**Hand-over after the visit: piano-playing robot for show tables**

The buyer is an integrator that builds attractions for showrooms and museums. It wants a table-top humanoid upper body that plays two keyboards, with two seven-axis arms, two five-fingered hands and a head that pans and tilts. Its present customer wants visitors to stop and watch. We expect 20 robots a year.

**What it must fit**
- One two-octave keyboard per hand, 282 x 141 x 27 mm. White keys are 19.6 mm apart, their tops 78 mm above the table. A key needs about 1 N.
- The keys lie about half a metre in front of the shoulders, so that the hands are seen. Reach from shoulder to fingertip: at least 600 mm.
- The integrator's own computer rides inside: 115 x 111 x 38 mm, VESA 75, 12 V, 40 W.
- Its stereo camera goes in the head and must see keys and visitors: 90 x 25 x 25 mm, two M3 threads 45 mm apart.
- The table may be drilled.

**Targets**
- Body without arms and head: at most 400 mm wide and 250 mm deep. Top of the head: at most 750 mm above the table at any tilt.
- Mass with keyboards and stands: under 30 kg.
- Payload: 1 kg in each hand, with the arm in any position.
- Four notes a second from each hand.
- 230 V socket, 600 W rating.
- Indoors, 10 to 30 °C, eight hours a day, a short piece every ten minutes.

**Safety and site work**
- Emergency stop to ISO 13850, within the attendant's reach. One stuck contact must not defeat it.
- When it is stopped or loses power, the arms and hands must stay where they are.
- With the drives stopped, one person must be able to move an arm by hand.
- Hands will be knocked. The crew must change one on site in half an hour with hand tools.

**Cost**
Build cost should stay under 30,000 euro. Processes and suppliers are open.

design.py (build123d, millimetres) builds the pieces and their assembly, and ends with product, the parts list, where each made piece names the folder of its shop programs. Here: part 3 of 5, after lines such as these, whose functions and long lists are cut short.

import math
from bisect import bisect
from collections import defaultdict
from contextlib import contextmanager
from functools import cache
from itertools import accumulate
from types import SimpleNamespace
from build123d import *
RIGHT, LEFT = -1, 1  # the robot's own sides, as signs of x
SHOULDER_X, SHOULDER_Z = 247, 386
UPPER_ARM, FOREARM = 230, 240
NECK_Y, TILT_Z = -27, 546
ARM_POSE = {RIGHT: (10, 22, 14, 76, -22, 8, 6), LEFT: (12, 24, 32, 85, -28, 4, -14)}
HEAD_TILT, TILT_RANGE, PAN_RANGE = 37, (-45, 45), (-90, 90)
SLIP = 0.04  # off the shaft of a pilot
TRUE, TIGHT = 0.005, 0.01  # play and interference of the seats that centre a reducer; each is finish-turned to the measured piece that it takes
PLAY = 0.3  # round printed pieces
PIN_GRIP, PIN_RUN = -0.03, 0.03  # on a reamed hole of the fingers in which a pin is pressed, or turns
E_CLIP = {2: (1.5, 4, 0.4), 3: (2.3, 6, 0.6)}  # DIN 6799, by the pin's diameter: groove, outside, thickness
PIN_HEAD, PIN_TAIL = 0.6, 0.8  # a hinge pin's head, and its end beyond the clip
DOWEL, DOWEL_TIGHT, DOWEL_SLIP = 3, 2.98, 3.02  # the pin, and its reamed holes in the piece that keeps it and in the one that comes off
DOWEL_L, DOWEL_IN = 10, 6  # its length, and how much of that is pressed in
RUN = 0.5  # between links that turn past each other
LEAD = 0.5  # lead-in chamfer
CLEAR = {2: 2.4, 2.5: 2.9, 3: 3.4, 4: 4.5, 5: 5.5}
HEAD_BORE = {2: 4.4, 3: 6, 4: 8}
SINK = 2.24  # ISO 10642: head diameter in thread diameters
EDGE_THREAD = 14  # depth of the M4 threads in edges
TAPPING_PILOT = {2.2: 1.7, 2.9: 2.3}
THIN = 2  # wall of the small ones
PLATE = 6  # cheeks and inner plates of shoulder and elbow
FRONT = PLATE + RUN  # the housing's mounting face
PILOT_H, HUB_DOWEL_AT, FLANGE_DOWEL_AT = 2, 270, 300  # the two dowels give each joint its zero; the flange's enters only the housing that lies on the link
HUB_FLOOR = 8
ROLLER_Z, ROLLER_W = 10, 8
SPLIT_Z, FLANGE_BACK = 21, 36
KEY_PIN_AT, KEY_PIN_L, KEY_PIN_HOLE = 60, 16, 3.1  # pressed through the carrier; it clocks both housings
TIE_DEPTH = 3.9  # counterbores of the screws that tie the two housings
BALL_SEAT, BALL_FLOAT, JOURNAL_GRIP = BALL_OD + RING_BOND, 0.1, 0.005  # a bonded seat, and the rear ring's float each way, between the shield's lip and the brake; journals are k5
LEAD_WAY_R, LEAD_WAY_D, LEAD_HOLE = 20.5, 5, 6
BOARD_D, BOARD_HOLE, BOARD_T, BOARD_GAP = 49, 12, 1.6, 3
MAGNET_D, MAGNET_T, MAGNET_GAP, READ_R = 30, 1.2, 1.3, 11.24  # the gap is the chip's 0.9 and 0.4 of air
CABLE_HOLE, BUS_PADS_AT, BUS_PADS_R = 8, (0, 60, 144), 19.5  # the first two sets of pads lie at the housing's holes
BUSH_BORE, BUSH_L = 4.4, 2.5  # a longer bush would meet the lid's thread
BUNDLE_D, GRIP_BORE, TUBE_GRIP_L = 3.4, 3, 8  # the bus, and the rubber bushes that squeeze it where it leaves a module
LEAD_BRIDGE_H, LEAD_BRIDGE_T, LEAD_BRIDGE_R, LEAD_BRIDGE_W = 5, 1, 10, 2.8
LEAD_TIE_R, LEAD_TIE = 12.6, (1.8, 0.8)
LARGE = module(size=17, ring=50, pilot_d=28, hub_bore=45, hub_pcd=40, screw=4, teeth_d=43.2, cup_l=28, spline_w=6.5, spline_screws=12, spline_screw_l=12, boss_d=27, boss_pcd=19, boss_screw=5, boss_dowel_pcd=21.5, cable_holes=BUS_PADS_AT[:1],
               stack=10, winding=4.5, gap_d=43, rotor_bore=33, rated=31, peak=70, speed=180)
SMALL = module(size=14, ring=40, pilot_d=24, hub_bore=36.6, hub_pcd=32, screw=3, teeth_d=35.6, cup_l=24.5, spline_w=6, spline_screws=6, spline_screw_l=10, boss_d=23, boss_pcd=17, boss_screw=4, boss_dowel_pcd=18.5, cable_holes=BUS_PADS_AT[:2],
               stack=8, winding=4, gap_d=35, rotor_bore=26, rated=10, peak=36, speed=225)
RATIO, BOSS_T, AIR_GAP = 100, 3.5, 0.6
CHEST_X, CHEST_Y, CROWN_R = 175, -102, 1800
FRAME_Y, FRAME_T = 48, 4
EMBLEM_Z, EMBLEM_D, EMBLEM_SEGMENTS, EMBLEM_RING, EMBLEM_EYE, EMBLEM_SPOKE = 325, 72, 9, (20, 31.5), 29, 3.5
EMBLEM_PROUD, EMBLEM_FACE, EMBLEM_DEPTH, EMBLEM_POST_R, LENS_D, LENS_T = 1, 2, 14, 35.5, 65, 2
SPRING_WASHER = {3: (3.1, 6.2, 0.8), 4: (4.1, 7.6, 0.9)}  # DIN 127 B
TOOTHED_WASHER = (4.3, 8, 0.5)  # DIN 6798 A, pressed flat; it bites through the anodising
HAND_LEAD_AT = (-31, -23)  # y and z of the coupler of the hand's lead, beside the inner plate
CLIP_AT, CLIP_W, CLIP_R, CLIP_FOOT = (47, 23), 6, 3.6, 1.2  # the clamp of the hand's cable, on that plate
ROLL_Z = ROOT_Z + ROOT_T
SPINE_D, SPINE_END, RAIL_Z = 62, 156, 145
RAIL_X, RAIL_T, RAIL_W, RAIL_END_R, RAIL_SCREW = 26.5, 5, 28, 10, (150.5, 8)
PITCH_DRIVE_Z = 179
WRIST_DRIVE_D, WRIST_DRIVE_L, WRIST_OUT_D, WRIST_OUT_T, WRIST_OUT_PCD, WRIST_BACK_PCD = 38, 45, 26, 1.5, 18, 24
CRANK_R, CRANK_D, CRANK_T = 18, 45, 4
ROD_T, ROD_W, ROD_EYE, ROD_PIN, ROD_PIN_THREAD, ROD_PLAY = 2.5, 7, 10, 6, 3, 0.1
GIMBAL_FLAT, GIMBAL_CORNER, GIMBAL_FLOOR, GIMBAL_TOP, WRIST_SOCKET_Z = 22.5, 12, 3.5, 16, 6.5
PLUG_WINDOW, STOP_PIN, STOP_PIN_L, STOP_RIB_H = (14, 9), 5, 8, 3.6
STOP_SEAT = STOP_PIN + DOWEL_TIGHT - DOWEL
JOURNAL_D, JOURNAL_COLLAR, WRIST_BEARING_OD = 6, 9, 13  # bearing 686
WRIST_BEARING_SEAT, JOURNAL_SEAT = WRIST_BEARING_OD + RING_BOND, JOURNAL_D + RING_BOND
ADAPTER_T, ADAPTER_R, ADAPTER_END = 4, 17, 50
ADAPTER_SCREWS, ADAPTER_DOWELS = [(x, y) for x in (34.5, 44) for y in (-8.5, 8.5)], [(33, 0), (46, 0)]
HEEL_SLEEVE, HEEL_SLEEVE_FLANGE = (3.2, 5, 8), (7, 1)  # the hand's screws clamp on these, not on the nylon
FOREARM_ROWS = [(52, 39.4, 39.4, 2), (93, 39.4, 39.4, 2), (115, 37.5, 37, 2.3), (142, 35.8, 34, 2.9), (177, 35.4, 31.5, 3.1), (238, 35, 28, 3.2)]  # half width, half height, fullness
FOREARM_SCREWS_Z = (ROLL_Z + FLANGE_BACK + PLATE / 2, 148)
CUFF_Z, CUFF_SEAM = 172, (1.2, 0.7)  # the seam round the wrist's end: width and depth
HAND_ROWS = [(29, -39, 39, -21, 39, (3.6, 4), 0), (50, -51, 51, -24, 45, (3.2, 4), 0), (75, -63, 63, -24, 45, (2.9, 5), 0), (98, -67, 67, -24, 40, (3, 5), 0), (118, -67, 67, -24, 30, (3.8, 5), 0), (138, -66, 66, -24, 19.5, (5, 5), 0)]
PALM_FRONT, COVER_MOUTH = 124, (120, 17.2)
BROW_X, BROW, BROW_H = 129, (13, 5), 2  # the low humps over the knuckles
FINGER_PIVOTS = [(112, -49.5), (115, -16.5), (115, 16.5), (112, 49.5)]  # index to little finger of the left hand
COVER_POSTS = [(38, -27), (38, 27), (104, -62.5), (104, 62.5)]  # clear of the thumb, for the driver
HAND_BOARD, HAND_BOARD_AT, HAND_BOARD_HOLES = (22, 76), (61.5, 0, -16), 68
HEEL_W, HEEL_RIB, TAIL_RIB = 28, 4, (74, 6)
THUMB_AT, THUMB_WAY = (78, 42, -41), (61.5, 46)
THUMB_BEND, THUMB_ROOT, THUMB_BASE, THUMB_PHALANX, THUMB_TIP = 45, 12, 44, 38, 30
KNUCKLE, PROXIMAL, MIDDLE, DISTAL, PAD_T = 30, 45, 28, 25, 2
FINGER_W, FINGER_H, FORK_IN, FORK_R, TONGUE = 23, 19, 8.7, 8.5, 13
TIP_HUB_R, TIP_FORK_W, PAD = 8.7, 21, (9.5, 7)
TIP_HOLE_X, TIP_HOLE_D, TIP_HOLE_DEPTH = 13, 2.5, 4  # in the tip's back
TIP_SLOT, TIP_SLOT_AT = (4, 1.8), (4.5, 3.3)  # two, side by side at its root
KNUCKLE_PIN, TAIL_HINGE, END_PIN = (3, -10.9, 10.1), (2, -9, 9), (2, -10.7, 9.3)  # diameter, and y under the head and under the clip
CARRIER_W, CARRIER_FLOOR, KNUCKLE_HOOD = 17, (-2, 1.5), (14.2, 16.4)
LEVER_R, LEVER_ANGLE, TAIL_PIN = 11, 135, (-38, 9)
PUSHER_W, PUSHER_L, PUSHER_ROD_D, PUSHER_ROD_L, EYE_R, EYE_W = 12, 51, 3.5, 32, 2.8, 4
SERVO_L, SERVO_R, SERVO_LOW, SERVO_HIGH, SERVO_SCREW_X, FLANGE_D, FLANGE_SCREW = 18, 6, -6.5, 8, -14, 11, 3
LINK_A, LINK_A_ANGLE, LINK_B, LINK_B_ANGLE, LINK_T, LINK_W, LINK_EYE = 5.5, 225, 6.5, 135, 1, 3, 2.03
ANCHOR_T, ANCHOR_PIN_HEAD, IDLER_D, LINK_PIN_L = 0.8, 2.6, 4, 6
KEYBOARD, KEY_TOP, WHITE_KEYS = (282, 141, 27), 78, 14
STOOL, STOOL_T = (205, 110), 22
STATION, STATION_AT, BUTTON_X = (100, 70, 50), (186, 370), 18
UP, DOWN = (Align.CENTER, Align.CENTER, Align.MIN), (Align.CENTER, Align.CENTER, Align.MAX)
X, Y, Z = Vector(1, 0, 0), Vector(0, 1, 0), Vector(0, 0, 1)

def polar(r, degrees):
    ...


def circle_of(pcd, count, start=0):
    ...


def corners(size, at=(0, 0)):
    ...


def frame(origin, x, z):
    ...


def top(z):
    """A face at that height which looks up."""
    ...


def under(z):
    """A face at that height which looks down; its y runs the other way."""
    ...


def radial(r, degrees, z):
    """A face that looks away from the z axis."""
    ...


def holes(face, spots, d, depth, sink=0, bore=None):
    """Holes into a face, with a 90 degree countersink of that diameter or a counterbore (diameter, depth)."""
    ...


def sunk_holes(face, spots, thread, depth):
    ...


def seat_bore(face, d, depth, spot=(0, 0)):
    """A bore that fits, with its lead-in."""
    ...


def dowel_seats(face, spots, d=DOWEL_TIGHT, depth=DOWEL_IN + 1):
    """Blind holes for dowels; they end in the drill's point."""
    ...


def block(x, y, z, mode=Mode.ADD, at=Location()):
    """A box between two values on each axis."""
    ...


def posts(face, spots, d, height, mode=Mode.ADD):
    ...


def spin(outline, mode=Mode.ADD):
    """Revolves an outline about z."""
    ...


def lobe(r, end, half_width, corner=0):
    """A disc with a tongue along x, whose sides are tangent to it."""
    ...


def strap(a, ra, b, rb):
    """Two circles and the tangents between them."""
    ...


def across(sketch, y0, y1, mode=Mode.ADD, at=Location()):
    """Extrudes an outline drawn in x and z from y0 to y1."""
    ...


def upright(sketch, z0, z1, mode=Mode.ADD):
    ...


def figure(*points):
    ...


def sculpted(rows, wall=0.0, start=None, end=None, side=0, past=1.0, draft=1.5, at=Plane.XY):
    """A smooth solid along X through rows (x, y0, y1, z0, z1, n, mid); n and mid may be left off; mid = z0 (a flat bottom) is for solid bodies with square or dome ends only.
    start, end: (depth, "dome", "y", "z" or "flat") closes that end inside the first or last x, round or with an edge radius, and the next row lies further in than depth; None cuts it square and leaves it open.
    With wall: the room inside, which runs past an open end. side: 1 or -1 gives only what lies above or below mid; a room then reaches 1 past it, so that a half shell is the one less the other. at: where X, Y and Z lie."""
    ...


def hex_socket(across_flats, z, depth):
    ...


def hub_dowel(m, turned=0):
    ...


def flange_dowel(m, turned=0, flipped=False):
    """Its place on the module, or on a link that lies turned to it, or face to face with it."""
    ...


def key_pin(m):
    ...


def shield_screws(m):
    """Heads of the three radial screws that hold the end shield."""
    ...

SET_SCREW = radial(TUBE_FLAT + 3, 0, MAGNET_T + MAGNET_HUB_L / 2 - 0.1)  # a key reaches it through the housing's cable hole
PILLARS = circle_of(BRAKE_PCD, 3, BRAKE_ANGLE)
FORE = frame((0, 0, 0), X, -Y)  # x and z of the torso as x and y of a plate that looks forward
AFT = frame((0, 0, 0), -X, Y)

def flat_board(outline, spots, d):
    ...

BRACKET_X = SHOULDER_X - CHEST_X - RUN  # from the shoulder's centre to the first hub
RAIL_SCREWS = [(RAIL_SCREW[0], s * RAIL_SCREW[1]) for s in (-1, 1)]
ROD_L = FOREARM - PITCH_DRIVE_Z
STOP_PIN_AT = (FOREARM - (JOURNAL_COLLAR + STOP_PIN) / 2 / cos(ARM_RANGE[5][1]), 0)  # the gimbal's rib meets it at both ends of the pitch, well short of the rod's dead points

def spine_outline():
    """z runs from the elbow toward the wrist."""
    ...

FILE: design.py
def make_forearm_spine():
    m = SMALL
    with BuildPart() as part:
        spin(spine_outline())
        holes(under(ROLL_Z + FLANGE_BACK), circle_of(m.flange_pcd, 6), m.screw, PLATE)
        holes(under(ROLL_Z + FLANGE_BACK), flange_dowel(m, 90, flipped=True), DOWEL_TIGHT, PLATE)
        for s in (-1, 1):
            block((s * RAIL_X, s * 40), (-30, 30), (RAIL_Z, SPINE_END), Mode.SUBTRACT)
            holes(frame((s * RAIL_X, 0, 0), Z, s * X), RAIL_SCREWS, 4, EDGE_THREAD - 3)
            holes(radial(m.flange_d / 2, 90 * s, FOREARM_SCREWS_Z[0]), [(0, 0)], 3, 9)
            holes(radial(SPINE_D / 2, 90 * s, FOREARM_SCREWS_Z[1]), [(0, 0)], 3, 10)
    return part.part


def make_wrist_rail():
    """x runs from the elbow toward the wrist, z outward."""
    with BuildPart() as part:
        with BuildSketch():
            with BuildLine():
                Polyline((FOREARM, RAIL_END_R), (PITCH_DRIVE_Z + 20, RAIL_W / 2), (RAIL_Z, RAIL_W / 2), (RAIL_Z, -RAIL_W / 2), (PITCH_DRIVE_Z + 20, -RAIL_W / 2), (FOREARM, -RAIL_END_R))
                ThreePointArc((FOREARM, -RAIL_END_R), (FOREARM + RAIL_END_R, 0), (FOREARM, RAIL_END_R))
            make_face()
        extrude(amount=RAIL_T, dir=Z)
        for x in (PITCH_DRIVE_Z, FOREARM):
            seat_bore(top(RAIL_T), WRIST_BEARING_SEAT, RAIL_T, (x, 0))
        holes(top(RAIL_T), [STOP_PIN_AT], STOP_SEAT, RAIL_T)
        sunk_holes(top(RAIL_T), RAIL_SCREWS, 4, RAIL_T)
        sunk_holes(top(RAIL_T) * Pos(PITCH_DRIVE_Z, 0), circle_of(WRIST_BACK_PCD, 4, 45), 3, RAIL_T)
    return part.part


def make_wrist_drive_case():
    """Strain wave servo actuator with its own driver, encoders and output bearing; its back lies on z = 0."""
    with BuildPart() as part:
        face = WRIST_DRIVE_L - WRIST_OUT_T
        spin([(0, 0), (WRIST_DRIVE_D / 2, 0, LEAD), (WRIST_DRIVE_D / 2, face, LEAD), (WRIST_OUT_D / 2 + 0.2, face), (WRIST_OUT_D / 2 + 0.2, face - 6), (0, face - 6)])
        holes(under(0), circle_of(WRIST_BACK_PCD, 4, 45), 3, 6)
        block((WRIST_DRIVE_D / 2 - 4, WRIST_DRIVE_D), (-5, 5), (WRIST_SOCKET_Z - 3, WRIST_SOCKET_Z + 3), Mode.SUBTRACT)  # socket
    return part.part


def make_wrist_drive_output():
    with BuildPart() as part:
        spin([(0, WRIST_DRIVE_L - WRIST_OUT_T - 5.8), (WRIST_OUT_D / 2, WRIST_DRIVE_L - WRIST_OUT_T - 5.8), (WRIST_OUT_D / 2, WRIST_DRIVE_L, 0.3), (0, WRIST_DRIVE_L)])
        holes(top(WRIST_DRIVE_L), circle_of(WRIST_OUT_PCD, 4, 45), 3, 6)
    return part.part


def wrist_crank_outline():
    """A disc with a journal, which runs in the second rail and takes the rod's pull off the actuator's bearing."""
    rail, journal = 2 * RAIL_X - WRIST_DRIVE_L, (JOURNAL_D + JOURNAL_GRIP) / 2
    return [(0, 0), (CRANK_D / 2, 0, 0.3), (CRANK_D / 2, CRANK_T, 0.3), (JOURNAL_COLLAR / 2, CRANK_T), (JOURNAL_COLLAR / 2, rail, LEAD), (journal, rail), (journal, rail + RAIL_T, LEAD), (0, rail + RAIL_T)]


def make_wrist_crank():
    with BuildPart() as part:
        spin(wrist_crank_outline())
        sunk_holes(top(CRANK_T), circle_of(WRIST_OUT_PCD, 4, 45), 3, CRANK_T)
        holes(top(CRANK_T), [(CRANK_R, 0)], 4, CRANK_T)
    return part.part


def make_wrist_rod():
    with BuildPart() as part:
        with BuildSketch() as outline:
            Rectangle(ROD_L, ROD_W, align=(Align.MIN, Align.CENTER))
            with Locations((0, 0), (ROD_L, 0)):
                Circle(ROD_EYE / 2)
            fillet([v for v in outline.vertices() if abs(abs(v.Y) - ROD_W / 2) < 0.01], 3)
        extrude(amount=ROD_T)
        holes(top(ROD_T), [(0, 0), (ROD_L, 0)], ROD_PIN, ROD_T)
    return part.part


def make_shoulder_screw():
    """It has a low head; its shoulder stands on z = 0."""
    journal = ROD_T + 2 * ROD_PLAY
    with BuildPart() as part:
        spin([(0, -ROD_PIN_THREAD), (2, -ROD_PIN_THREAD, 0.3), (2, 0), ((ROD_PIN - SLIP) / 2, 0), ((ROD_PIN - SLIP) / 2, journal), (4.5, journal), (4.5, journal + 1), (0, journal + 1)])
        hex_socket(3, journal + 1, 2)
    return part.part


def gimbal_sides():
    return [frame((s * GIMBAL_FLAT, 0, 0), Z, s * X) for s in (-1, 1)]


def gimbal_outline():
    with BuildSketch() as outline:
        RectangleRounded(2 * GIMBAL_FLAT, 2 * GIMBAL_FLAT, GIMBAL_CORNER)
    return outline.sketch


def plug_window():
    """It opens the yaw actuator's socket; in x and z."""
    with BuildSketch() as window, Locations((0, WRIST_SOCKET_Z - WRIST_DRIVE_L / 2)):
        RectangleRounded(*PLUG_WINDOW, 3)
    return window.sketch


def make_wrist_gimbal():
    """A cup about z, the yaw axis, with the seats of its two journals along x."""
    floor, collar = -WRIST_DRIVE_L / 2, RAIL_X - GIMBAL_FLAT
    with BuildPart() as part:
        upright(gimbal_outline(), floor - GIMBAL_FLOOR, GIMBAL_TOP)
        block((-GIMBAL_FLAT - STOP_RIB_H, -GIMBAL_FLAT), (-JOURNAL_COLLAR / 2, JOURNAL_COLLAR / 2), (floor - GIMBAL_FLOOR, GIMBAL_TOP))  # meets the stop pin
        for side, d in zip(gimbal_sides(), (JOURNAL_COLLAR - 2 * LEAD, JOURNAL_COLLAR)):
            posts(side, [(0, 0)], d, collar)
        chamfer(part.edges().filter_by(GeomType.CIRCLE).sort_by_distance((RAIL_X, 0, 0))[0], LEAD)
        for side in gimbal_sides():
            holes(side * top(collar), [(0, 0)], JOURNAL_SEAT, 10)
        seat_bore(top(GIMBAL_TOP), WRIST_DRIVE_D + 0.1, GIMBAL_TOP - floor)
        sunk_holes(under(floor - GIMBAL_FLOOR), circle_of(WRIST_BACK_PCD, 4, 45), 3, GIMBAL_FLOOR)
        holes(gimbal_sides()[1], [(-CRANK_R, 0)], 4, 5)
        across(plug_window(), 0, GIMBAL_FLAT, Mode.SUBTRACT)
    return part.part


def make_hand_adapter():
    with BuildPart() as part:
        upright(lobe(ADAPTER_R, ADAPTER_END, HEEL_W / 2, 3), 0, ADAPTER_T)
        sunk_holes(top(ADAPTER_T), circle_of(WRIST_OUT_PCD, 4, 45), 3, ADAPTER_T)
        holes(top(ADAPTER_T), ADAPTER_SCREWS, 3, ADAPTER_T)
        holes(top(ADAPTER_T), ADAPTER_DOWELS, DOWEL_TIGHT, ADAPTER_T)
    return part.part


def forearm_screws():
    """Heads of a shell's two screws: along the forearm, and from its axis."""
    return (FOREARM_SCREWS_Z[0], FOREARM_ROWS[1][2] - 0.2), (FOREARM_SCREWS_Z[1], FOREARM_ROWS[3][2] - 0.7)


def make_forearm_shell():
    """The upper or lower half; x runs from the elbow toward the wrist."""
    rows = [(x, -w, w, -h, h, n, 0) for x, w, h, n in FOREARM_ROWS]
    with BuildPart(mode=Mode.PRIVATE) as seam:
        block((CUFF_Z, CUFF_Z + CUFF_SEAM[0]), (-50, 50), (-50, 50))
        add(sculpted(rows, CUFF_SEAM[1], draft=0), mode=Mode.SUBTRACT)
    with BuildPart() as part:
        add(sculpted(rows, draft=0))
        add(seam.part, mode=Mode.SUBTRACT)
        add(sculpted(rows, THIN, draft=0), mode=Mode.SUBTRACT)
        block((0, 300), (-50, 50), (-50, PLAY / 2), Mode.SUBTRACT)
        across(figure((FOREARM - 38, 40), (FOREARM - 34, 21), (FOREARM, 10), (FOREARM, 40)), -50, 50, Mode.SUBTRACT)  # the gimbal and the hand swing here
        for (x, head), seat in zip(forearm_screws(), (SMALL.flange_d / 2, SPINE_D / 2)):
            posts(top(seat), [(x, 0)], 9, head - seat - 1)
            holes(top(head + 1), [(x, 0)], CLEAR[3], 6, sink=SINK * 3 + 2)
    return part.part


# ================================================================ fingers: x along the finger, z toward its back, hinges along y
AXLE = frame((0, 0, 0), X, Y)  # a micro servo at a finger joint, with its flange toward +y
HALF = FINGER_W / 2
FLANGE_SCREWS = [(s * FLANGE_SCREW, 0) for s in (-1, 1)]
LEVER_PIN, PIN_A, PIN_B = polar(LEVER_R, LEVER_ANGLE), polar(LINK_A, LINK_A_ANGLE), polar(LINK_B, LINK_B_ANGLE)
LINK_L = math.dist(PIN_A, (MIDDLE + PIN_B[0], PIN_B[1]))
LINK_Y = SERVO_LOW - ANCHOR_T - 0.1  # the link's inner face
LINK_PIN_Y, TIP_SIDE_Y = 0.1 - FORK_IN, LINK_Y + PLAY  # both of the link's pins end under the fork's cheek, which keeps them in
SPREAD_Z = CARRIER_FLOOR[0] - FORK_IN  # the spread servo's origin


def side_face(y):
    """A face across y that looks away from the middle; on the -y side, spots on it are (x, z)."""
    return frame((0, y, 0), X, math.copysign(1, y) * Y)


def cross_holes(spots, d, half=HALF):
    holes(side_face(-half), spots, d, 2 * half)


def cross_boss(spot, d, y0, y1):
    posts(frame((spot[0], y0, spot[1]), X, Y), [(0, 0)], d, y1 - y0)


def pivot_seats(spot, pin):
    """The hole of a hinge pin, with a recess for its head and one for its clip, which is open below."""
    (x, z), (d, head, clip) = spot, pin
    r = E_CLIP[d][1] / 2 + PLAY
    cross_holes([spot], d + PIN_GRIP)
    holes(side_face(-HALF), [spot], 1.7 * d + 2 * PLAY, HALF + head)
    across(strap(spot, r, (x, z - 15), r), clip, HALF, Mode.SUBTRACT)


def hinge_pin(d, head, clip):
    """Its head lies under z = 0."""
    grip, (groove, _, thick) = clip - head, E_CLIP[d]
    land, end = grip + thick + 0.05, grip + thick + PIN_TAIL
    with BuildPart() as pin:
        spin([(0, -PIN_HEAD), (0.85 * d, -PIN_HEAD, 0.2), (0.85 * d, 0), (d / 2, 0), (d / 2, grip), (groove / 2, grip), (groove / 2, land), (d / 2, land), (d / 2, end, 0.2), (0, end)])
    return pin.part

def e_clip(d):
    """Its mouth looks along x."""
    groove, outside, thick = E_CLIP[d]
    with BuildPart() as clip:
        with BuildSketch():
            Circle(outside / 2)
            Circle(groove / 2, mode=Mode.SUBTRACT)
            Rectangle(outside, 0.85 * groove, align=(Align.MIN, Align.CENTER), mode=Mode.SUBTRACT)
        extrude(amount=thick)
    return clip.part


def make_micro_servo_case():
    """Its output's axis is z, with the flange on top and an idler below."""
    with BuildPart() as part:
        with BuildSketch(Plane.XY.offset(SERVO_LOW)):
            Circle(SERVO_R)
            Rectangle(SERVO_L, 2 * SERVO_R, align=(Align.MAX, Align.CENTER))
        extrude(amount=SERVO_HIGH - SERVO_LOW)
        holes(top(SERVO_HIGH), [(0, 0)], 4.2, 20, bore=(FLANGE_D + 0.2, 4.1))
        holes(top(SERVO_HIGH), [(SERVO_SCREW_X, 0)], 2, 20)
    return part.part


def make_micro_servo_output():
    with BuildPart() as part:
        spin([(0, -FORK_IN), (IDLER_D / 2, -FORK_IN), (IDLER_D / 2, SERVO_HIGH - 4), (FLANGE_D / 2, SERVO_HIGH - 4), (FLANGE_D / 2, FORK_IN), (0, FORK_IN)])
        holes(top(FORK_IN), FLANGE_SCREWS, 2, 4.2)
        holes(under(-FORK_IN), [(0, 0)], 2, 4.2)
    return part.part


def make_finger_actuator_case():
    """Micro linear servo along x from its tail pin."""
    with BuildPart() as part:
        block((-3.5, PUSHER_L), (-PUSHER_W / 2, PUSHER_W / 2), (-PUSHER_W / 2, PUSHER_W / 2))
        fillet(part.edges().filter_by(Axis.X), 3)
        cross_holes([(0, 0)], 2 + PIN_RUN)
        holes(frame((PUSHER_L, 0, 0), Y, X), [(0, 0)], PUSHER_ROD_D + 0.1, PUSHER_ROD_L - 5)
    return part.part


def make_finger_actuator_rod():
    with BuildPart() as part:
        posts(frame((-2, 0, 0), Y, -X), [(0, 0)], PUSHER_ROD_D, PUSHER_ROD_L - 2)
        posts(side_face(EYE_W / 2) * top(-EYE_W), [(0, 0)], 2 * EYE_R, EYE_W)
        cross_holes([(0, 0)], 2 + PIN_RUN)
    return part.part


def make_finger_carrier():
    """It turns about z on the spread servo; its nose is the knuckle."""
    inner, (low, floor), (vault, crest) = PUSHER_W / 2 + PLAY, CARRIER_FLOOR, KNUCKLE_HOOD
    with BuildPart() as part:
        with BuildSketch(mode=Mode.PRIVATE) as nose:
            with BuildLine():
                Polyline((KNUCKLE, -10), (KNUCKLE - 12, low), (KNUCKLE - 16, low), (KNUCKLE - 16, crest), (KNUCKLE, crest))
                RadiusArc((KNUCKLE, crest), (KNUCKLE + 12, 11), crest)
                Line((KNUCKLE + 12, 11), (KNUCKLE + 10, 0))
                RadiusArc((KNUCKLE + 10, 0), (KNUCKLE, -10), 10)
            make_face()
        across(nose.sketch, -HALF, HALF)
        fillet([e for e in part.faces().filter_by(Axis.Y).edges() if e.center().Z > 10], 1.5)
        across(figure((TAIL_PIN[0] - 4, low), (KNUCKLE - 13, low), (KNUCKLE - 13, 12.5), (TAIL_PIN[0] - 4, 12.5)), -CARRIER_W / 2, CARRIER_W / 2)
        cross_boss(TAIL_PIN, 6, *TAIL_HINGE[1:])
        block((TAIL_PIN[0] - 4, KNUCKLE - 12), (-inner, inner), (floor, 20), Mode.SUBTRACT)
        with BuildSketch(mode=Mode.PRIVATE) as room:
            with Locations((KNUCKLE, 0)):
                Circle(vault)
                Polygon((-vault, -15), (20, -15), (20, FINGER_H / 2 + 0.8), (0, FINGER_H / 2 + 0.8), (0, vault), (-vault, vault), align=None)
        across(room.sketch, -TONGUE / 2 - PLAY, TONGUE / 2 + PLAY, Mode.SUBTRACT)
        sunk_holes(top(floor), FLANGE_SCREWS, 2, floor - low)
        cross_holes([TAIL_PIN], 2 + PIN_GRIP)
        pivot_seats((KNUCKLE, 0), KNUCKLE_PIN)
    return part.part


def phalanx(start, end):
    """A rounded bar of the finger's section, from start to end along x."""
    with BuildSketch(Plane.YZ.offset(start), mode=Mode.PRIVATE) as bar:
        RectangleRounded(FINGER_W, FINGER_H, 4)
    return extrude(bar.sketch, end - start, dir=X, mode=Mode.PRIVATE)


def servo_nest(at, plate=0):
    """Shapes the end of a phalanx round the micro servo whose axis lies at that place: open below, with a hood over the nose. plate: room for one under the servo."""
    with BuildSketch(mode=Mode.PRIVATE) as hood:
        Circle(FORK_R)
        Rectangle(20, 20, align=(Align.MIN, Align.MAX), mode=Mode.SUBTRACT)
    with BuildSketch(mode=Mode.PRIVATE) as swing:
        Circle(FORK_R + 0.6)
        Polygon((-FINGER_H / 2 - 0.5, 0), (-FINGER_H / 2 - 0.5, -15), (15, -15), (15, 15), (-5, 15), (-5, 0), align=None)
    with BuildSketch(mode=Mode.PRIVATE) as pocket:
        Circle(SERVO_R + 0.2)
        Polygon((-SERVO_L - 0.2, -15), (SERVO_R + 0.2, -15), (SERVO_R + 0.2, 0), (0, 0), (0, SERVO_R + 0.2), (-SERVO_L - 0.2, SERVO_R + 0.2), align=None)
    across(swing.sketch, -HALF, HALF, Mode.SUBTRACT, at)
    across(hood.sketch, SERVO_LOW, SERVO_HIGH, at=at)
    block((-FINGER_H / 2 - 1, 0), (SERVO_LOW, SERVO_HIGH), (0, FORK_R), at=at)
    across(pocket.sketch, SERVO_LOW - plate, SERVO_HIGH + 0.2, Mode.SUBTRACT, at)
    sunk_holes(at * side_face(-HALF), [(SERVO_SCREW_X, 0)], 2, HALF + SERVO_LOW)


def fork_holes(depth=HALF - FORK_IN):
    sunk_holes(side_face(HALF), FLANGE_SCREWS, 2, depth)
    sunk_holes(side_face(-HALF), [(0, 0)], 2, depth)


def servo_fork():
    """Two cheeks that grip a micro servo's flange and idler at the origin."""
    across(lobe(FORK_R, 14, FORK_R - 0.5), -HALF, HALF)
    block((-15, FORK_R + 1.2), (-FORK_IN, FORK_IN), (-15, 15), Mode.SUBTRACT)
    fork_holes()


def make_proximal_phalanx():
    with BuildPart() as part:
        add(phalanx(12.5, PROXIMAL))
        across(lobe(8, 14, FINGER_H / 2 - 0.2), -TONGUE / 2, TONGUE / 2)
        across(strap((0, 0), 7.5, LEVER_PIN, EYE_R), -TONGUE / 2, TONGUE / 2)
        with BuildSketch(mode=Mode.PRIVATE) as slot:  # for the actuator's rod
            Rectangle(20, 40, align=(Align.MAX, Align.CENTER))
            Circle(5.3, mode=Mode.SUBTRACT)
        across(slot.sketch, -EYE_W / 2 - PLAY, EYE_W / 2 + PLAY, Mode.SUBTRACT)
        servo_nest(Pos(PROXIMAL, 0, 0), ANCHOR_T)
        cross_holes([(0, 0)], 3 + PIN_RUN)
        cross_holes([LEVER_PIN], 2 + PIN_GRIP)
    return part.part


def make_middle_phalanx():
    web = (FORK_R + 0.6, MIDDLE - TIP_HUB_R - 0.5)
    with BuildPart() as part:
        across(strap((0, 0), FORK_R, (MIDDLE, 0), FORK_R - 0.5), -HALF, HALF)
        upright(figure((-10, -HALF), (9, -HALF), (MIDDLE + 10, 0.5 - TIP_FORK_W / 2), (MIDDLE + 10, TIP_FORK_W / 2 - 0.5), (9, HALF), (-10, HALF)), -15, 15, Mode.INTERSECT)
        across(figure((-15, -15), (web[0], -15), (web[0], 0), (web[0] - 3, FORK_R + 1), (-15, FORK_R + 1)), -FORK_IN, FORK_IN, Mode.SUBTRACT)
        across(figure((0, -15), (45, -15), (45, 15), (web[1] + 3, 15), (web[1] + 3, FORK_R), (web[1] + 1, FORK_R - THIN), (0, FORK_R - THIN)), -FORK_IN, TONGUE / 2 + PLAY, Mode.SUBTRACT)
        block((web[1] - 5, MIDDLE), (-FORK_IN, LINK_Y + 0.4), (0, 15), Mode.SUBTRACT)  # the link rises here
        fork_holes()
        cross_boss((MIDDLE, 0), 7, END_PIN[1] - PIN_HEAD, -FORK_IN)
        pivot_seats((MIDDLE, 0), END_PIN)
    return part.part


def fingertip(start, end, wide, high):
    """A tapering tip, from that section to the seat of the pad."""
    sections = []
    for x, w, h in ((start, wide, high), (end - 4, PAD[0] + 2.5, PAD[1] + 3.5), (end, PAD[0] + 0.5, PAD[1] + 0.5)):
        with BuildSketch(Plane.YZ.offset(x), mode=Mode.PRIVATE) as cut:
            RectangleRounded(w, h, 3.4)
        sections.append(cut.sketch)
    loft(sections, ruled=True)


def make_distal_phalanx():
    with BuildPart() as part:
        fingertip(FORK_R + 0.2, DISTAL, 15, 15)
        across(lobe(TIP_HUB_R, FORK_R + 1, 6.5), TIP_SIDE_Y, TONGUE / 2)
        cross_holes([(0, 0)], 2 + PIN_RUN)
        dowel_seats(side_face(TIP_SIDE_Y), [PIN_B], 2 + PIN_GRIP, LINK_PIN_Y + LINK_PIN_L - TIP_SIDE_Y)
        with BuildSketch(Plane.XY.offset(TIP_HUB_R)), Locations(*[(TIP_SLOT_AT[0], s * TIP_SLOT_AT[1]) for s in (-1, 1)]):
            SlotOverall(*TIP_SLOT, rotation=90)
        extrude(amount=-TIP_HOLE_DEPTH, mode=Mode.SUBTRACT)
        holes(top(TIP_HUB_R), [(TIP_HOLE_X, 0)], TIP_HOLE_D, TIP_HOLE_DEPTH)
    return part.part


def make_finger_link():
    """Bowed twice, to pass under the servo's idler and over the end joint's pin."""
    path = [(0, 0), (7, -3.2), (LINK_L - 8, 3), (LINK_L, 0)]
    with BuildPart() as part:
        for a, b in zip(path, path[1:]):
            upright(strap(a, LINK_W / 2, b, LINK_W / 2), 0, LINK_T)
        posts(top(0), [path[0], path[-1]], 4.2, LINK_T)
        holes(top(LINK_T), [path[0], path[-1]], LINK_EYE, LINK_T)
    return part.part


def make_link_anchor():
    """It carries the link's fixed pivot. The servo's screw clamps it in the phalanx, and the idler steadies its front."""
    with BuildPart() as part:
        with BuildSketch():
            with Locations((-SERVO_L / 2, 0)):
                RectangleRounded(SERVO_L, 2 * SERVO_R, 1)
            Circle(IDLER_D)
            with Locations(PIN_A):
                Circle(2.8)
        extrude(amount=ANCHOR_T)
        holes(top(ANCHOR_T), [(0, 0)], IDLER_D + PIN_RUN, ANCHOR_T)
        holes(top(ANCHOR_T), [(SERVO_SCREW_X, 0)], 2.2, ANCHOR_T)
        holes(under(0), [(PIN_A[0], -PIN_A[1])], 2 - TIGHT, ANCHOR_T, sink=ANCHOR_PIN_HEAD)
    return part.part


def anchor_pin_outline():
    """Its countersunk head is shut in between the anchor and the servo."""
    head, length = ANCHOR_PIN_HEAD / 2, SERVO_LOW - LINK_PIN_Y
    return [(0, 0), (head, 0), (1, head - 1), (1, length, 0.1), (0, length)]


def make_anchor_pin():
    with BuildPart() as part:
        spin(anchor_pin_outline())
    return part.part


def make_finger_pad():
    with BuildPart() as part:
        with BuildSketch():
            RectangleRounded(*PAD, 3.2)
        extrude(amount=PAD_T)
    return part.part


def thumb_knuckle(s):
    return Pos(THUMB_ROOT, 0, 0) * Rot(0, 0, s * THUMB_BEND) * Pos(THUMB_BASE, 0, 0)


def thumb_base(s):
    with BuildPart() as part:
        add(thumb_knuckle(s) * phalanx(2 - THUMB_BASE, 0))
        block((-15, FORK_R + 1.2), (-30, 30), (-15, 15), Mode.SUBTRACT)
        across(lobe(FORK_R, THUMB_ROOT + 8, FORK_R - 0.5), -HALF, HALF)
        servo_fork()
        servo_nest(thumb_knuckle(s))
    return part.part


def make_thumb_phalanx():
    with BuildPart() as part:
        add(phalanx(FINGER_H / 2 + 0.6, THUMB_PHALANX))
        servo_fork()
        servo_nest(Pos(THUMB_PHALANX, 0, 0))
    return part.part


def make_thumb_tip():
    with BuildPart() as part:
        fingertip(FINGER_H / 2 + 0.6, THUMB_TIP, FINGER_W - 1, FINGER_H - 1)
        servo_fork()
    return part.part


# ================================================================ palm and cover of each hand
ADAPTER_Z = WRIST_DRIVE_L / 2
DECK = CARRIER_FLOOR[0] - PLAY  # the carriers' tails ride on this level
BOARD_POSTS = [(HAND_BOARD_AT[0], s * HAND_BOARD_HOLES / 2) for s in (-1, 1)]
HAND_CABLE, HAND_CABLE_D = (-21, 27), 3.4  # y and z of its way through the palm's back wall
GROMMET_D, GROMMET_RIM, TIE_X, TIE_W = 6, 1.5, 45, 2.5


def thumb_servo(s):
    """It hangs nose down under the palm, with its axis along x."""
    return frame((THUMB_AT[0], -s * THUMB_AT[1], THUMB_AT[2]), -Z, s * X)


@cache
def hand_body(wall):
    return sculpted(HAND_ROWS, wall, start=(3, "flat"), draft=0)


def back_wall(s, play, mode):
    """The part of the hand's back wall that belongs to the palm: under the adapter, and an ear beside it for the cable. So the cover lifts off alone."""
    x, (y, z) = (HAND_ROWS[0][0] - play, HAND_ROWS[0][0] + THIN + 4 * play), HAND_CABLE
    half = GROMMET_D / 2 + THIN
    block(x, (s * (y + half), s * (ADAPTER_R + play)), (-2, ADAPTER_Z + (ADAPTER_T + play if play else 0)), mode)
    block(x, (s * (y - half - play), s * (y + half + play)), (-2, z + GROMMET_D / 2 + play), mode)


def grommet_place(s):
    return frame((HAND_ROWS[0][0], s * HAND_CABLE[0], HAND_CABLE[1]), Z, X)


def tie_place(s):
    """On the cable's axis, z; the bar that it is tied to lies under it, toward x."""
    return frame((TIE_X, s * HAND_CABLE[0], HAND_CABLE[1]), -Z, -s * X)


def palm(s):
    low, below, seat, heel = HAND_ROWS[2][3], HAND_ROWS[2][3] - 2, SPREAD_Z + SERVO_LOW, ADAPTER_END - 0.5
    x, y, z = thumb_servo(s).position
    with BuildPart(mode=Mode.PRIVATE) as room:
        add(hand_body(THIN))
        block((PALM_FRONT - THIN, 200), (-80, 80), (-40, 60), Mode.SUBTRACT)
        block((0, heel), (-HEEL_W / 2, HEEL_W / 2), (-40, 0), Mode.SUBTRACT)  # the heel is solid from floor to back wall, and a rib ties it to both sides
        block((heel - HEEL_RIB, heel), (-80, 80), (-40, 0), Mode.SUBTRACT)
        block((TAIL_RIB[0], sum(TAIL_RIB)), (-80, 80), (-40, DECK), Mode.SUBTRACT)
        for px, py in FINGER_PIVOTS:
            block((px - SERVO_L - THIN, PALM_FRONT), (py - SERVO_R - THIN, py + SERVO_R + THIN), (-40, DECK), Mode.SUBTRACT)
        posts(top(-40), COVER_POSTS, 8, 40, Mode.SUBTRACT)
        posts(top(-40), BOARD_POSTS, 6, 40 + HAND_BOARD_AT[2], Mode.SUBTRACT)
    with BuildPart() as part:
        add(hand_body(0))
        add(room.part, mode=Mode.SUBTRACT)
        block((0, 200), (-80, 80), (-PLAY, 60), Mode.SUBTRACT)
        block((PALM_FRONT, 200), (-80, 80), (-40, 0), Mode.SUBTRACT)
        block((COVER_MOUTH[0], 200), (-80, 80), (DECK, 0), Mode.SUBTRACT)
        block((HAND_ROWS[0][0], heel), (-HEEL_W / 2, HEEL_W / 2), (-2, ADAPTER_Z))  # carries the adapter
        back_wall(s, 0, Mode.ADD)
        holes(under(below), ADAPTER_SCREWS, HEEL_SLEEVE[1] + 0.2, 60, bore=(HEEL_SLEEVE_FLANGE[0] + 0.4, ADAPTER_Z - HEEL_SLEEVE[2] + HEEL_SLEEVE_FLANGE[1] - below))
        dowel_seats(top(ADAPTER_Z), ADAPTER_DOWELS, DOWEL_SLIP)
        posts(grommet_place(s), [(0, 0)], GROMMET_D, THIN, Mode.SUBTRACT)
        block((0, GROMMET_D), (LEAD - GROMMET_D / 2, GROMMET_D / 2 - LEAD), (0, THIN), Mode.SUBTRACT, grommet_place(s))
        gap, bar = TIE_W / 2 + PLAY, HAND_CABLE[1] - HAND_CABLE_D
        posts(tie_place(s) * top(-gap - THIN), [(HAND_CABLE_D, 0)], HAND_CABLE_D, 2 * (gap + THIN))  # the tie's bar and its two cheeks
        for k in (-1, 1):
            cheek, edge = (TIE_X + k * gap, TIE_X + k * (gap + THIN)), s * (HAND_CABLE[0] - HAND_CABLE_D / 2 - PLAY)
            block(cheek, (-s * HEEL_W / 2, edge), (bar - 8, ADAPTER_Z - PLAY))
            block(cheek, (edge + s * (HAND_CABLE_D + 2 * PLAY), edge), (bar - 8, bar + 1))
        for px, py in FINGER_PIVOTS:
            block((px - SERVO_L - 0.2, px + SERVO_R + 0.2), (py - SERVO_R - 0.2, py + SERVO_R + 0.2), (seat, 0), Mode.SUBTRACT)
            holes(top(seat), [(px, py)], 5, 2.6)
            holes(under(below), [(px + SERVO_SCREW_X, -py)], CLEAR[2], 12, bore=(HEAD_BORE[2], seat - 3 - below))
        for py in (-33, 0, 33):  # ways for the fingers' leads
            block((TAIL_RIB[0] - 1, sum(TAIL_RIB) + 1), (py - 9, py + 9), (-17, -7), Mode.SUBTRACT)
        for px, py in FINGER_PIVOTS:
            way = py - math.copysign(SERVO_R + THIN + 2.2, py)
            holes(frame((PALM_FRONT, way, -12), Y, X), [(0, 0)], 4, THIN)
            block((PALM_FRONT - THIN, PALM_FRONT), (way - 1, way + 1), (-12, 0), Mode.SUBTRACT)  # the lead is laid in from above, with its plug on
            block((px - SERVO_L - THIN - 1, px - SERVO_L), (py - 2.5, py + 2.5), (-13, 0), Mode.SUBTRACT)
        holes(under(below), COVER_POSTS, CLEAR[2] + 0.2, 30, bore=(5, -3 - below))
        holes(top(HAND_BOARD_AT[2]), BOARD_POSTS, TAPPING_PILOT[2.2], 5.8)
        at = thumb_servo(s)
        block((z - low - 1.5, -FINGER_H / 2 - 0.6), (-9, 9), (-HALF, HALF), at=at)  # pedestal of the thumb
        block((-SERVO_L - 0.2, 0), (-SERVO_R - 0.2, SERVO_R + 0.2), (SERVO_LOW, SERVO_HIGH + 0.2), Mode.SUBTRACT, at)
        sunk_holes(at * under(-HALF), [(SERVO_SCREW_X, 0)], 2, HALF + SERVO_LOW)
        block((x - 5, x + 0.5), (y + s * 0.2, y + s * 5.7), (low - 1, -12), Mode.SUBTRACT)  # the thumb's plugs pass these two ways
        holes(top(-10), [(THUMB_WAY[0], -s * THUMB_WAY[1])], 7, 20)
    return part.part


def brow(y):
    at, normal = max(hand_body(0).find_intersection_points(Axis((BROW_X, y, 0), Z)), key=lambda hit: hit[0].Z)
    with BuildPart(mode=Mode.PRIVATE) as hump:
        with BuildSketch(Plane.XZ):
            Ellipse(*BROW)
            split(bisect_by=Plane.YZ)
        revolve(axis=Axis.Z)
    return Location(Plane(at, z_dir=normal)) * top(BROW_H - BROW[1]) * hump.part


def hand_cover(s):
    with BuildPart(mode=Mode.PRIVATE) as room:
        add(hand_body(THIN))
        posts(top(-1), COVER_POSTS, 6.5, 60, Mode.SUBTRACT)
    with BuildPart(mode=Mode.PRIVATE) as mouth:
        block((COVER_MOUTH[0], 200), (-80, 80), (-1, COVER_MOUTH[1]))
    with BuildPart() as part:
        add(hand_body(0))
        add([brow(y) for _, y in FINGER_PIVOTS])
        add(room.part, mode=Mode.SUBTRACT)
        block((0, 200), (-80, 80), (-40, -PLAY), Mode.SUBTRACT)
        add(mouth.part, mode=Mode.SUBTRACT)
        for y in (-33, 0, 33):  # webs between the fingers
            upright(strap((COVER_MOUTH[0], y), 3.6, (COVER_MOUTH[0] + 4, y), 1), 0, 23.5 if y else 24.5)
            block((COVER_MOUTH[0] - 6, COVER_MOUTH[0] + 1), (y - 1.5, y + 1.5), (0, 27.5))
        back_wall(s, PLAY, Mode.SUBTRACT)
        holes(under(-PLAY), [(x, -y) for x, y in COVER_POSTS], TAPPING_PILOT[2.2], 9)
    return part.part


def make_right_palm():
    return palm(RIGHT)


def make_left_palm():
    return palm(LEFT)


def make_right_hand_cover():
    return hand_cover(RIGHT)


def make_left_hand_cover():
    return hand_cover(LEFT)


def make_right_thumb_base():
    return thumb_base(RIGHT)


def make_left_thumb_base():
    return thumb_base(LEFT)


def make_cable_tie():
    with BuildPart() as part:
        with BuildSketch(), Locations((HAND_CABLE_D / 2, 0)):
            SlotCenterToCenter(HAND_CABLE_D, HAND_CABLE_D + 2)
            SlotCenterToCenter(HAND_CABLE_D, HAND_CABLE_D, mode=Mode.SUBTRACT)
        extrude(amount=TIE_W / 2, both=True)
        block((-3, 1.4), (HAND_CABLE_D / 2 + 0.3, HAND_CABLE_D / 2 + 4), (-2.2, 2.2))
    return part.part


def make_grommet():
    bore, groove, rim = HAND_CABLE_D / 2 - 0.1, GROMMET_D / 2, GROMMET_RIM
    with BuildPart() as part:
        spin([(bore, -rim, LEAD), (groove + rim, -rim, LEAD), (groove + rim, 0), (groove, 0), (groove, THIN), (groove + rim, THIN), (groove + rim, THIN + rim, LEAD), (bore, THIN + rim, LEAD)])
    return part.part


def make_cable_clamp():
    """A P-clip with its screw at the origin; the cable runs along y. Band and liner are drawn in one"""
    eye = (-HAND_LEAD_AT[0] - CLIP_AT[1], CLIP_R)
    with BuildPart() as part:
        block((-CLIP_W / 2, eye[0]), (-CLIP_W / 2, CLIP_W / 2), (0, CLIP_FOOT))
        cross_boss(eye, 2 * CLIP_R - 0.2, -CLIP_W / 2, CLIP_W / 2)
        cross_holes([eye], GRIP_BORE)
        holes(top(CLIP_FOOT), [(0, 0)], CLEAR[3], CLIP_FOOT)
    return part.part


def make_heel_sleeve():
    (bore, d, length), (flange, thick) = HEEL_SLEEVE, HEEL_SLEEVE_FLANGE
    with BuildPart() as part:
        spin([(bore / 2, 0), (flange / 2, 0), (flange / 2, thick), (d / 2, thick), (d / 2, length), (bore / 2, length)])
    return part.part


def make_hand_board():
    return flat_board(Rectangle(*HAND_BOARD), [(0, s * HAND_BOARD_HOLES / 2) for s in (-1, 1)], 2.7)


# ================================================================ keyboards, stools and the stop station
STOOL_H = KEY_TOP - KEYBOARD[2]
KEY_L, KEY_T = 112, 4


def make_keyboard_case():
    """The player's side is +y."""
    length, depth, height = KEYBOARD
    with BuildPart() as part:
        Box(length, depth, height - 1, align=UP)
        fillet(part.edges().filter_by(Axis.Z), 6)
        block((3 - length / 2, length / 2 - 3), (depth / 2 - KEY_L - 1, depth), (height - KEY_T, height), Mode.SUBTRACT)
    return part.part


def make_keyboard_keys():
    length, depth, height = KEYBOARD
    pitch = (length - 8) / WHITE_KEYS
    with BuildPart() as part:
        block((4 - length / 2, length / 2 - 4), (depth / 2 - KEY_L, depth / 2 - 1), (height - KEY_T, height))
        for k in range(WHITE_KEYS - 1):
            x, root = length / 2 - 4 - (k + 1) * pitch, depth / 2 - KEY_L + 3
            block((x - 1.2, x + 1.2), (root, depth), (0, height), Mode.SUBTRACT)
            if k % 7 not in (2, 6):  # the sharps
                block((x - 6.5, x + 6.5), (root, depth / 2 - 46), (0, height), Mode.SUBTRACT)
                block((x - 4.3, x + 4.3), (root - 3, depth / 2 - 48), (height - 2, height + 5))
    return part.part


def make_stool():
    with BuildPart() as part:
        block((-STOOL[0] / 2, STOOL[0] / 2), (-STOOL[1] / 2, STOOL[1] / 2), (STOOL_H - STOOL_T, STOOL_H))
        with Locations(*corners((STOOL[0] - 45, STOOL[1] - 30))):
            Cone(15, 10, STOOL_H - STOOL_T, align=UP)
    return part.part


def make_stop_station():
    with BuildPart() as part:
        Box(*STATION, align=UP)
        fillet(part.edges().filter_by(Axis.Z), 5)
        holes(top(STATION[2]), [(s * BUTTON_X, 0) for s in (-1, 1)], 22, 20)
    return part.part


def button(head, height):
    with BuildPart() as part:
        spin([(0, -20), (11, -20), (11, 0), (14.5, 0), (14.5, height - 12), (head / 2, height - 12), (head / 2, height, 4), (0, height)])
    return part.part


# ================================================================ where each copy goes, what moves, and the order of assembly
PLACES, BODIES = defaultdict(list), defaultdict(list, torso=[])
JOINS, JOINTS, STOPS, LOOPS, COUPLES, DRIVES, TOOLS, CABLES, ORDER = ([] for _ in range(9))
BENCHES, MODULES = [ORDER], {}


def point(place, *p):
    return [round(v, 3) for v in (place * Pos(*p)).position]


def way(place, direction):
    return [round(v, 6) for v in (place * Pos(direction)).position - place.position]


def copy(piece, body, place):
    PLACES[piece].append(place)
    BODIES[body].append(f"{piece}-{len(PLACES[piece])}")
    return BODIES[body][-1]


def put(copies, place, side, travel):
    BENCHES[-1].append({"put": copies, "from": way(place, side), "travel": travel} if BENCHES[-1] else {"put": copies})


def fit(piece, body, place, side=Z, travel=30, **joins):
    """One copy, brought from that side of its own frame, and joined to the copies named."""
    name = copy(piece, body, place)
    put([name], place, side, travel)
    JOINS.extend([name, other, how] for how, other in joins.items())
    return name


def fit_unit(fixed, moving, place, side=Z, travel=30):
    """The two parts of a bought unit, each as (piece, body) or (piece, body, place)."""
    names = [copy(*(part + (place,))[:3]) for part in (fixed, moving)]
    put(names, place, side, travel)
    return names


def fit_bearing(name, outer, inner, place, side=Z, travel=30, held="glue"):
    rings = fit_unit((f"{name} outer ring", outer[0]), (f"{name} inner ring", inner[0]), place, side, travel)
    JOINS.extend([ring_copy, seat, how] for ring_copy, (_, seat), how in zip(rings, (outer, inner), (held, "press")) if seat)
    return rings


def screws(kind, body, face, spots, sunk=0):
    names = [copy(kind, body, face * Pos(*spot)) for spot in spots]
    put(names, face, Z, float(kind.split("x")[-1]) + sunk + 12)
    return names


def locked_screws(d, length, body, face, spots):
    put([copy(f"Spring washer M{d}", body, face * Pos(*spot)) for spot in spots], face, Z, 20)
    screws(f"Cap screw M{d}x{length}", body, face * top(SPRING_WASHER[d][2]), spots)


def toothed_washers(face, spots):
    """Returns the face on top of them."""
    put([copy("Toothed washer M4", "torso", face * Pos(*spot)) for spot in spots], face, Z, 20)
    return face * top(TOOTHED_WASHER[2])


def dowels(body, keeper, face, spots, length=DOWEL_L, deep=DOWEL_IN):
    names = [copy(f"Pin {DOWEL}x{length}", body, face * Pos(*spot, -deep)) for spot in spots]
    put(names, face, Z, 15)
    JOINS.extend([name, keeper, "press"] for name in names)


def tie(piece, body, place, bar):
    name = copy(piece, body, place)
    BENCHES[-1].append({"put": [name], "in_place": "tied"})
    JOINS.append([name, bar, "tie"])


@contextmanager
def aside(name):
    """What is put inside this block is built on the bench, as a group."""
    BENCHES.append([])
    yield "@" + name
    ORDER.append({"group": name, "steps": BENCHES.pop()})


def hinge(name, on, moves, place, axis, limits=None, pose=0):
    JOINTS.append({"name": name, "type": "hinge", "on": on, "moves": moves, "at": point(place, 0, 0, 0), "axis": way(place, axis)})
    if limits:
        JOINTS[-1]["range"] = [round(limit - pose, 2) for limit in limits]


def drive(joint, by, rated, peak, speed, brake=False):
    DRIVES.append({"joint": joint, "by": by, "rated": rated, "peak": peak, "speed": speed, "brake": brake})


def close_module(j):
    """The leads are led out through the lid, and gripped in it."""
    cover = fit(f"{j.size} lid", j.case_body, j.case * top(j.m.lid_z))
    fit("Lid grip", j.case_body, j.case * top(j.m.length + RUN), glue=cover)


def close_forked_module(joint):
    """The leads are led out sideways, through bushes. The fork's bearing is pressed on while the lid lies flat on the anvil, and the lid is screwed in with it. Returns the outer ring."""
    j = MODULES[joint]
    for angle in j.side_leads:
        fit("Cable bush", j.case_body, j.case * radial(j.m.tube_d / 2 - PLAY - BUSH_L, angle, j.m.cable_z), Z, 10, glue=j.housing)
    with aside(f"{joint} lid") as group:
        cover = fit(f"{j.size} lid", j.case_body, j.case * top(j.m.lid_z))
        outer_ring, _ = fit_bearing("Support bearing", (j.out_body, None), (j.case_body, cover), j.case * top(j.m.length + RUN))
    put([group], j.case, Z, 30)
    return outer_ring


def lay_module(m, joint, case, case_body, out, out_body, sense, side_leads=(), closed=True):
    """A joint module, built on the bench. case, out: where its housing and its hub lie. sense: 1 if the hub is on the moving link.
    One whose barrel has yet to pass through a plate stays open, with its leads hanging out of the back."""
    size, spinning = "Large" if m is LARGE else "Small", f"{joint} rotor"
    with aside(f"{joint} shaft") as shaft_group:
        shaft = fit(f"{size} rotor shaft", spinning, case)
        magnets = fit(f"{size} rotor", spinning, case * top(m.stack_z), -Z, 40, glue=shaft)
    with aside(f"{joint} motor") as motor_group:
        housing = fit(f"{size} motor housing", case_body, case)
        fit_bearing("Flanged bearing", (case_body, housing), (spinning, shaft), case * top(m.ball_z), Z, 70, "press")
        coils = fit(f"{size} stator", case_body, case * top(m.stack_z), Z, 70, glue=housing)
        put([shaft_group], case, Z, 80)
        shield = fit(f"{size} end shield", case_body, case * top(m.shield_z), Z, 40)
        fit("Lead bush", case_body, case * Pos(-LEAD_WAY_R, 0, m.shield_z), glue=shield)
        for head in shield_screws(m):
            screws("Sunk screw M3x10", case_body, case * head, [(0, 0)])
        fit_bearing("Rotor bearing", (case_body, None), (spinning, shaft), case * top(m.rear_z), Z, 40)
        plug = fit(f"{size} wave generator", spinning, case * top(m.spline_z), -Z, press=shaft)
        fit("Tube seal", spinning, case * under(m.spline_z - 1), press=plug)
    with aside(f"{joint} carrier") as carrier_group:
        dowels(case_body, fit(f"{size} spline carrier", case_body, case), case * top((SPLIT_Z + m.joint_z) / 2), key_pin(m), KEY_PIN_L, KEY_PIN_L / 2)
    with aside(f"{joint} board") as board_group:
        board = fit("Driver board", case_body, case * top(m.board_z))
        fit("Tube bush", case_body, case * top(m.board_z + BOARD_T), glue=board)
    with aside(f"{joint} encoder") as encoder_group:
        fit("Shaft magnet", out_body, case * top(m.magnet_z), -Z, glue=fit("Encoder hub", out_body, case * top(m.magnet_z)))
    with aside(joint) as group:
        nose = fit(f"{size} bearing housing", case_body, case)
        fit_bearing(f"{size} output bearing", (case_body, None), (out_body, None), case * top(ROLLER_Z))
        fit(f"{size} lip seal", case_body, case * top(FRONT - PILOT_H), -Z, press=nose)
        flange = fit(f"{size} hub", out_body, out, -Z)
        fit(f"{size} lock ring", out_body, out * top(ROLLER_Z + ROLLER_W))
        dowels(out_body, flange, out * under(0), hub_dowel(m))
        dowels(out_body, flange, out * top(HUB_FLOOR), circle_of(m.boss_dowel_pcd, 2), deep=DOWEL_L - BOSS_T + LEAD)
        tube = fit(f"{size} cable tube", out_body, case, Z, 50, press=flange)
        cup = fit(f"{size} flexspline", out_body, out * top(HUB_FLOOR), Z, 100)
        screws(f"Cap screw M{m.boss_screw}x12", out_body, out * top(HUB_FLOOR + BOSS_T), circle_of(m.boss_pcd, 6, 30))
        fit(f"{size} O-ring", case_body, case * top(SPLIT_Z - 0.5), Z, 80)
        put([carrier_group], case, Z, 80)
        # The two splines are meshed first, in the open. The wave generator goes in last, while its shaft, which has no brake yet, is turned by hand.
        fit(f"{size} circular spline", case_body, case * top(m.spline_z), Z, 70)
        screws(f"Cap screw M3x{m.spline_screw_l}", case_body, case * top(m.seat_z), circle_of(m.spline_pcd, m.spline_screws))
        fit(f"{size} spline O-ring", case_body, case * top(m.joint_z + 0.5), Z, 70)
        put([motor_group], case, Z, 80)
        screws("Cap screw M3x25", case_body, case * under(FRONT + TIE_DEPTH), circle_of(m.flange_pcd, 3))
        fit_unit(("Brake body", case_body), ("Brake disc", spinning), case * top(m.brake_z))
        fit("Shaft magnet", spinning, case * top(m.shaft_end - MAGNET_T), glue=shaft)
        put([copy("Board spacer", case_body, case * Pos(*spot, m.back_z)) for spot in PILLARS], case, Z, 20)
        put([board_group], case, Z, 30)
        screws("Cap screw M2x20", case_body, case * top(m.board_z + BOARD_T), PILLARS[2:])
        put([encoder_group], case, Z, 30)
        fit("Set screw M2x3", out_body, case * top(m.magnet_z) * SET_SCREW, Z, 35)
        fit("Tube liner", out_body, out * top(m.liner_z), glue=tube)
        put([copy("Bridge spacer", case_body, case * Pos(*spot, m.board_z + BOARD_T)) for spot in PILLARS[:2]], case, Z, 20)
        bridge = fit("Lead bridge", case_body, case * top(m.bridge_z))
        screws("Cap screw M2x25", case_body, case * top(m.bridge_z + LEAD_BRIDGE_T), PILLARS[:2])
        # The bus twists only between this tie and the grip at the hub's end of the tube.
        tie("Lead tie", case_body, case * radial(LEAD_TIE_R, BUS_PADS_AT[2], m.bridge_z) * Rot(0, 0, -90), bridge)
        fit("Tube grip", out_body, out, -Z, glue=tube)
        MODULES[joint] = SimpleNamespace(m=m, size=size, housing=housing, side_leads=side_leads, case=case, case_body=case_body, out=out, out_body=out_body)
        if closed:
            close_module(MODULES[joint])
    axis = JOINTS[-1]["axis"]
    JOINTS.append({"name": spinning, "type": "hinge", "on": case_body, "moves": spinning, "at": point(case, 0, 0, 0), "axis": axis})
    COUPLES.append({"follows": spinning, "drive": joint, "ratio": -RATIO * sense, "between": [plug, cup], "unit": True})
    drive(joint, [coils, magnets], m.rated, m.peak, m.speed, brake=True)
    return group


def mount_module(unit, joint, link, from_front):
    """A module goes onto its link's dowel, hub first into a plate or lid first into a bore, and is screwed there."""
    j = MODULES[joint]
    m, seat, heads = j.m, *((under(FLANGE_BACK), under(FRONT)) if from_front else (top(FRONT), top(FLANGE_BACK)))
    dowels(j.case_body, link, j.case * seat, flange_dowel(m, flipped=from_front))
    put([unit], j.case * seat, Z, 100 if from_front else 35)
    screws(f"Cap screw M{m.screw}x35", j.case_body, j.case * heads, circle_of(m.flange_pcd, 6, 30))


# ---------------------------------------------------------------- torso and head
def arm_frames(s, moved=(0,) * 7):
    """The frame of each link from the shoulder out: -z runs along the limb, and -y is its front."""
    a = [angle + more for angle, more in zip(ARM_POSE[s], moved)]
    shoulder = Pos(s * SHOULDER_X, 0, SHOULDER_Z) * Rot(-a[0], 0, 0)
    upper = shoulder * Rot(0, -s * a[1], 0)
    elbow = upper * Pos(0, 0, -UPPER_ARM) * Rot(0, 0, -s * a[2])
    root = elbow * Rot(-a[3], 0, 0)
    forearm = root * Pos(0, 0, -FOREARM) * Rot(0, 0, -s * a[4])
    wrist = forearm * Rot(-a[5], 0, 0)
    return shoulder, upper, elbow, root, forearm, wrist, wrist * Rot(0, s * a[6], 0)


def shoulder_bracket_place(s):
    return arm_frames(s)[0] * frame((-s * BRACKET_X, 0, 0), -s * Z, s * X)


def first_module_place(s):
    return frame((s * (CHEST_X + RUN), 0, SHOULDER_Z), -Z, -s * X)

BAY, OUTSIDE = FORE * top(-FRAME_Y), AFT * top(FRAME_Y + FRAME_T)  # the back plate's two faces
NECK = Pos(0, NECK_Y, TILT_Z)
HEAD = NECK * Rot(HEAD_TILT, 0, 0)
EMBLEM = frame((0, CHEST_Y - EMBLEM_PROUD, EMBLEM_Z), -X, Y)
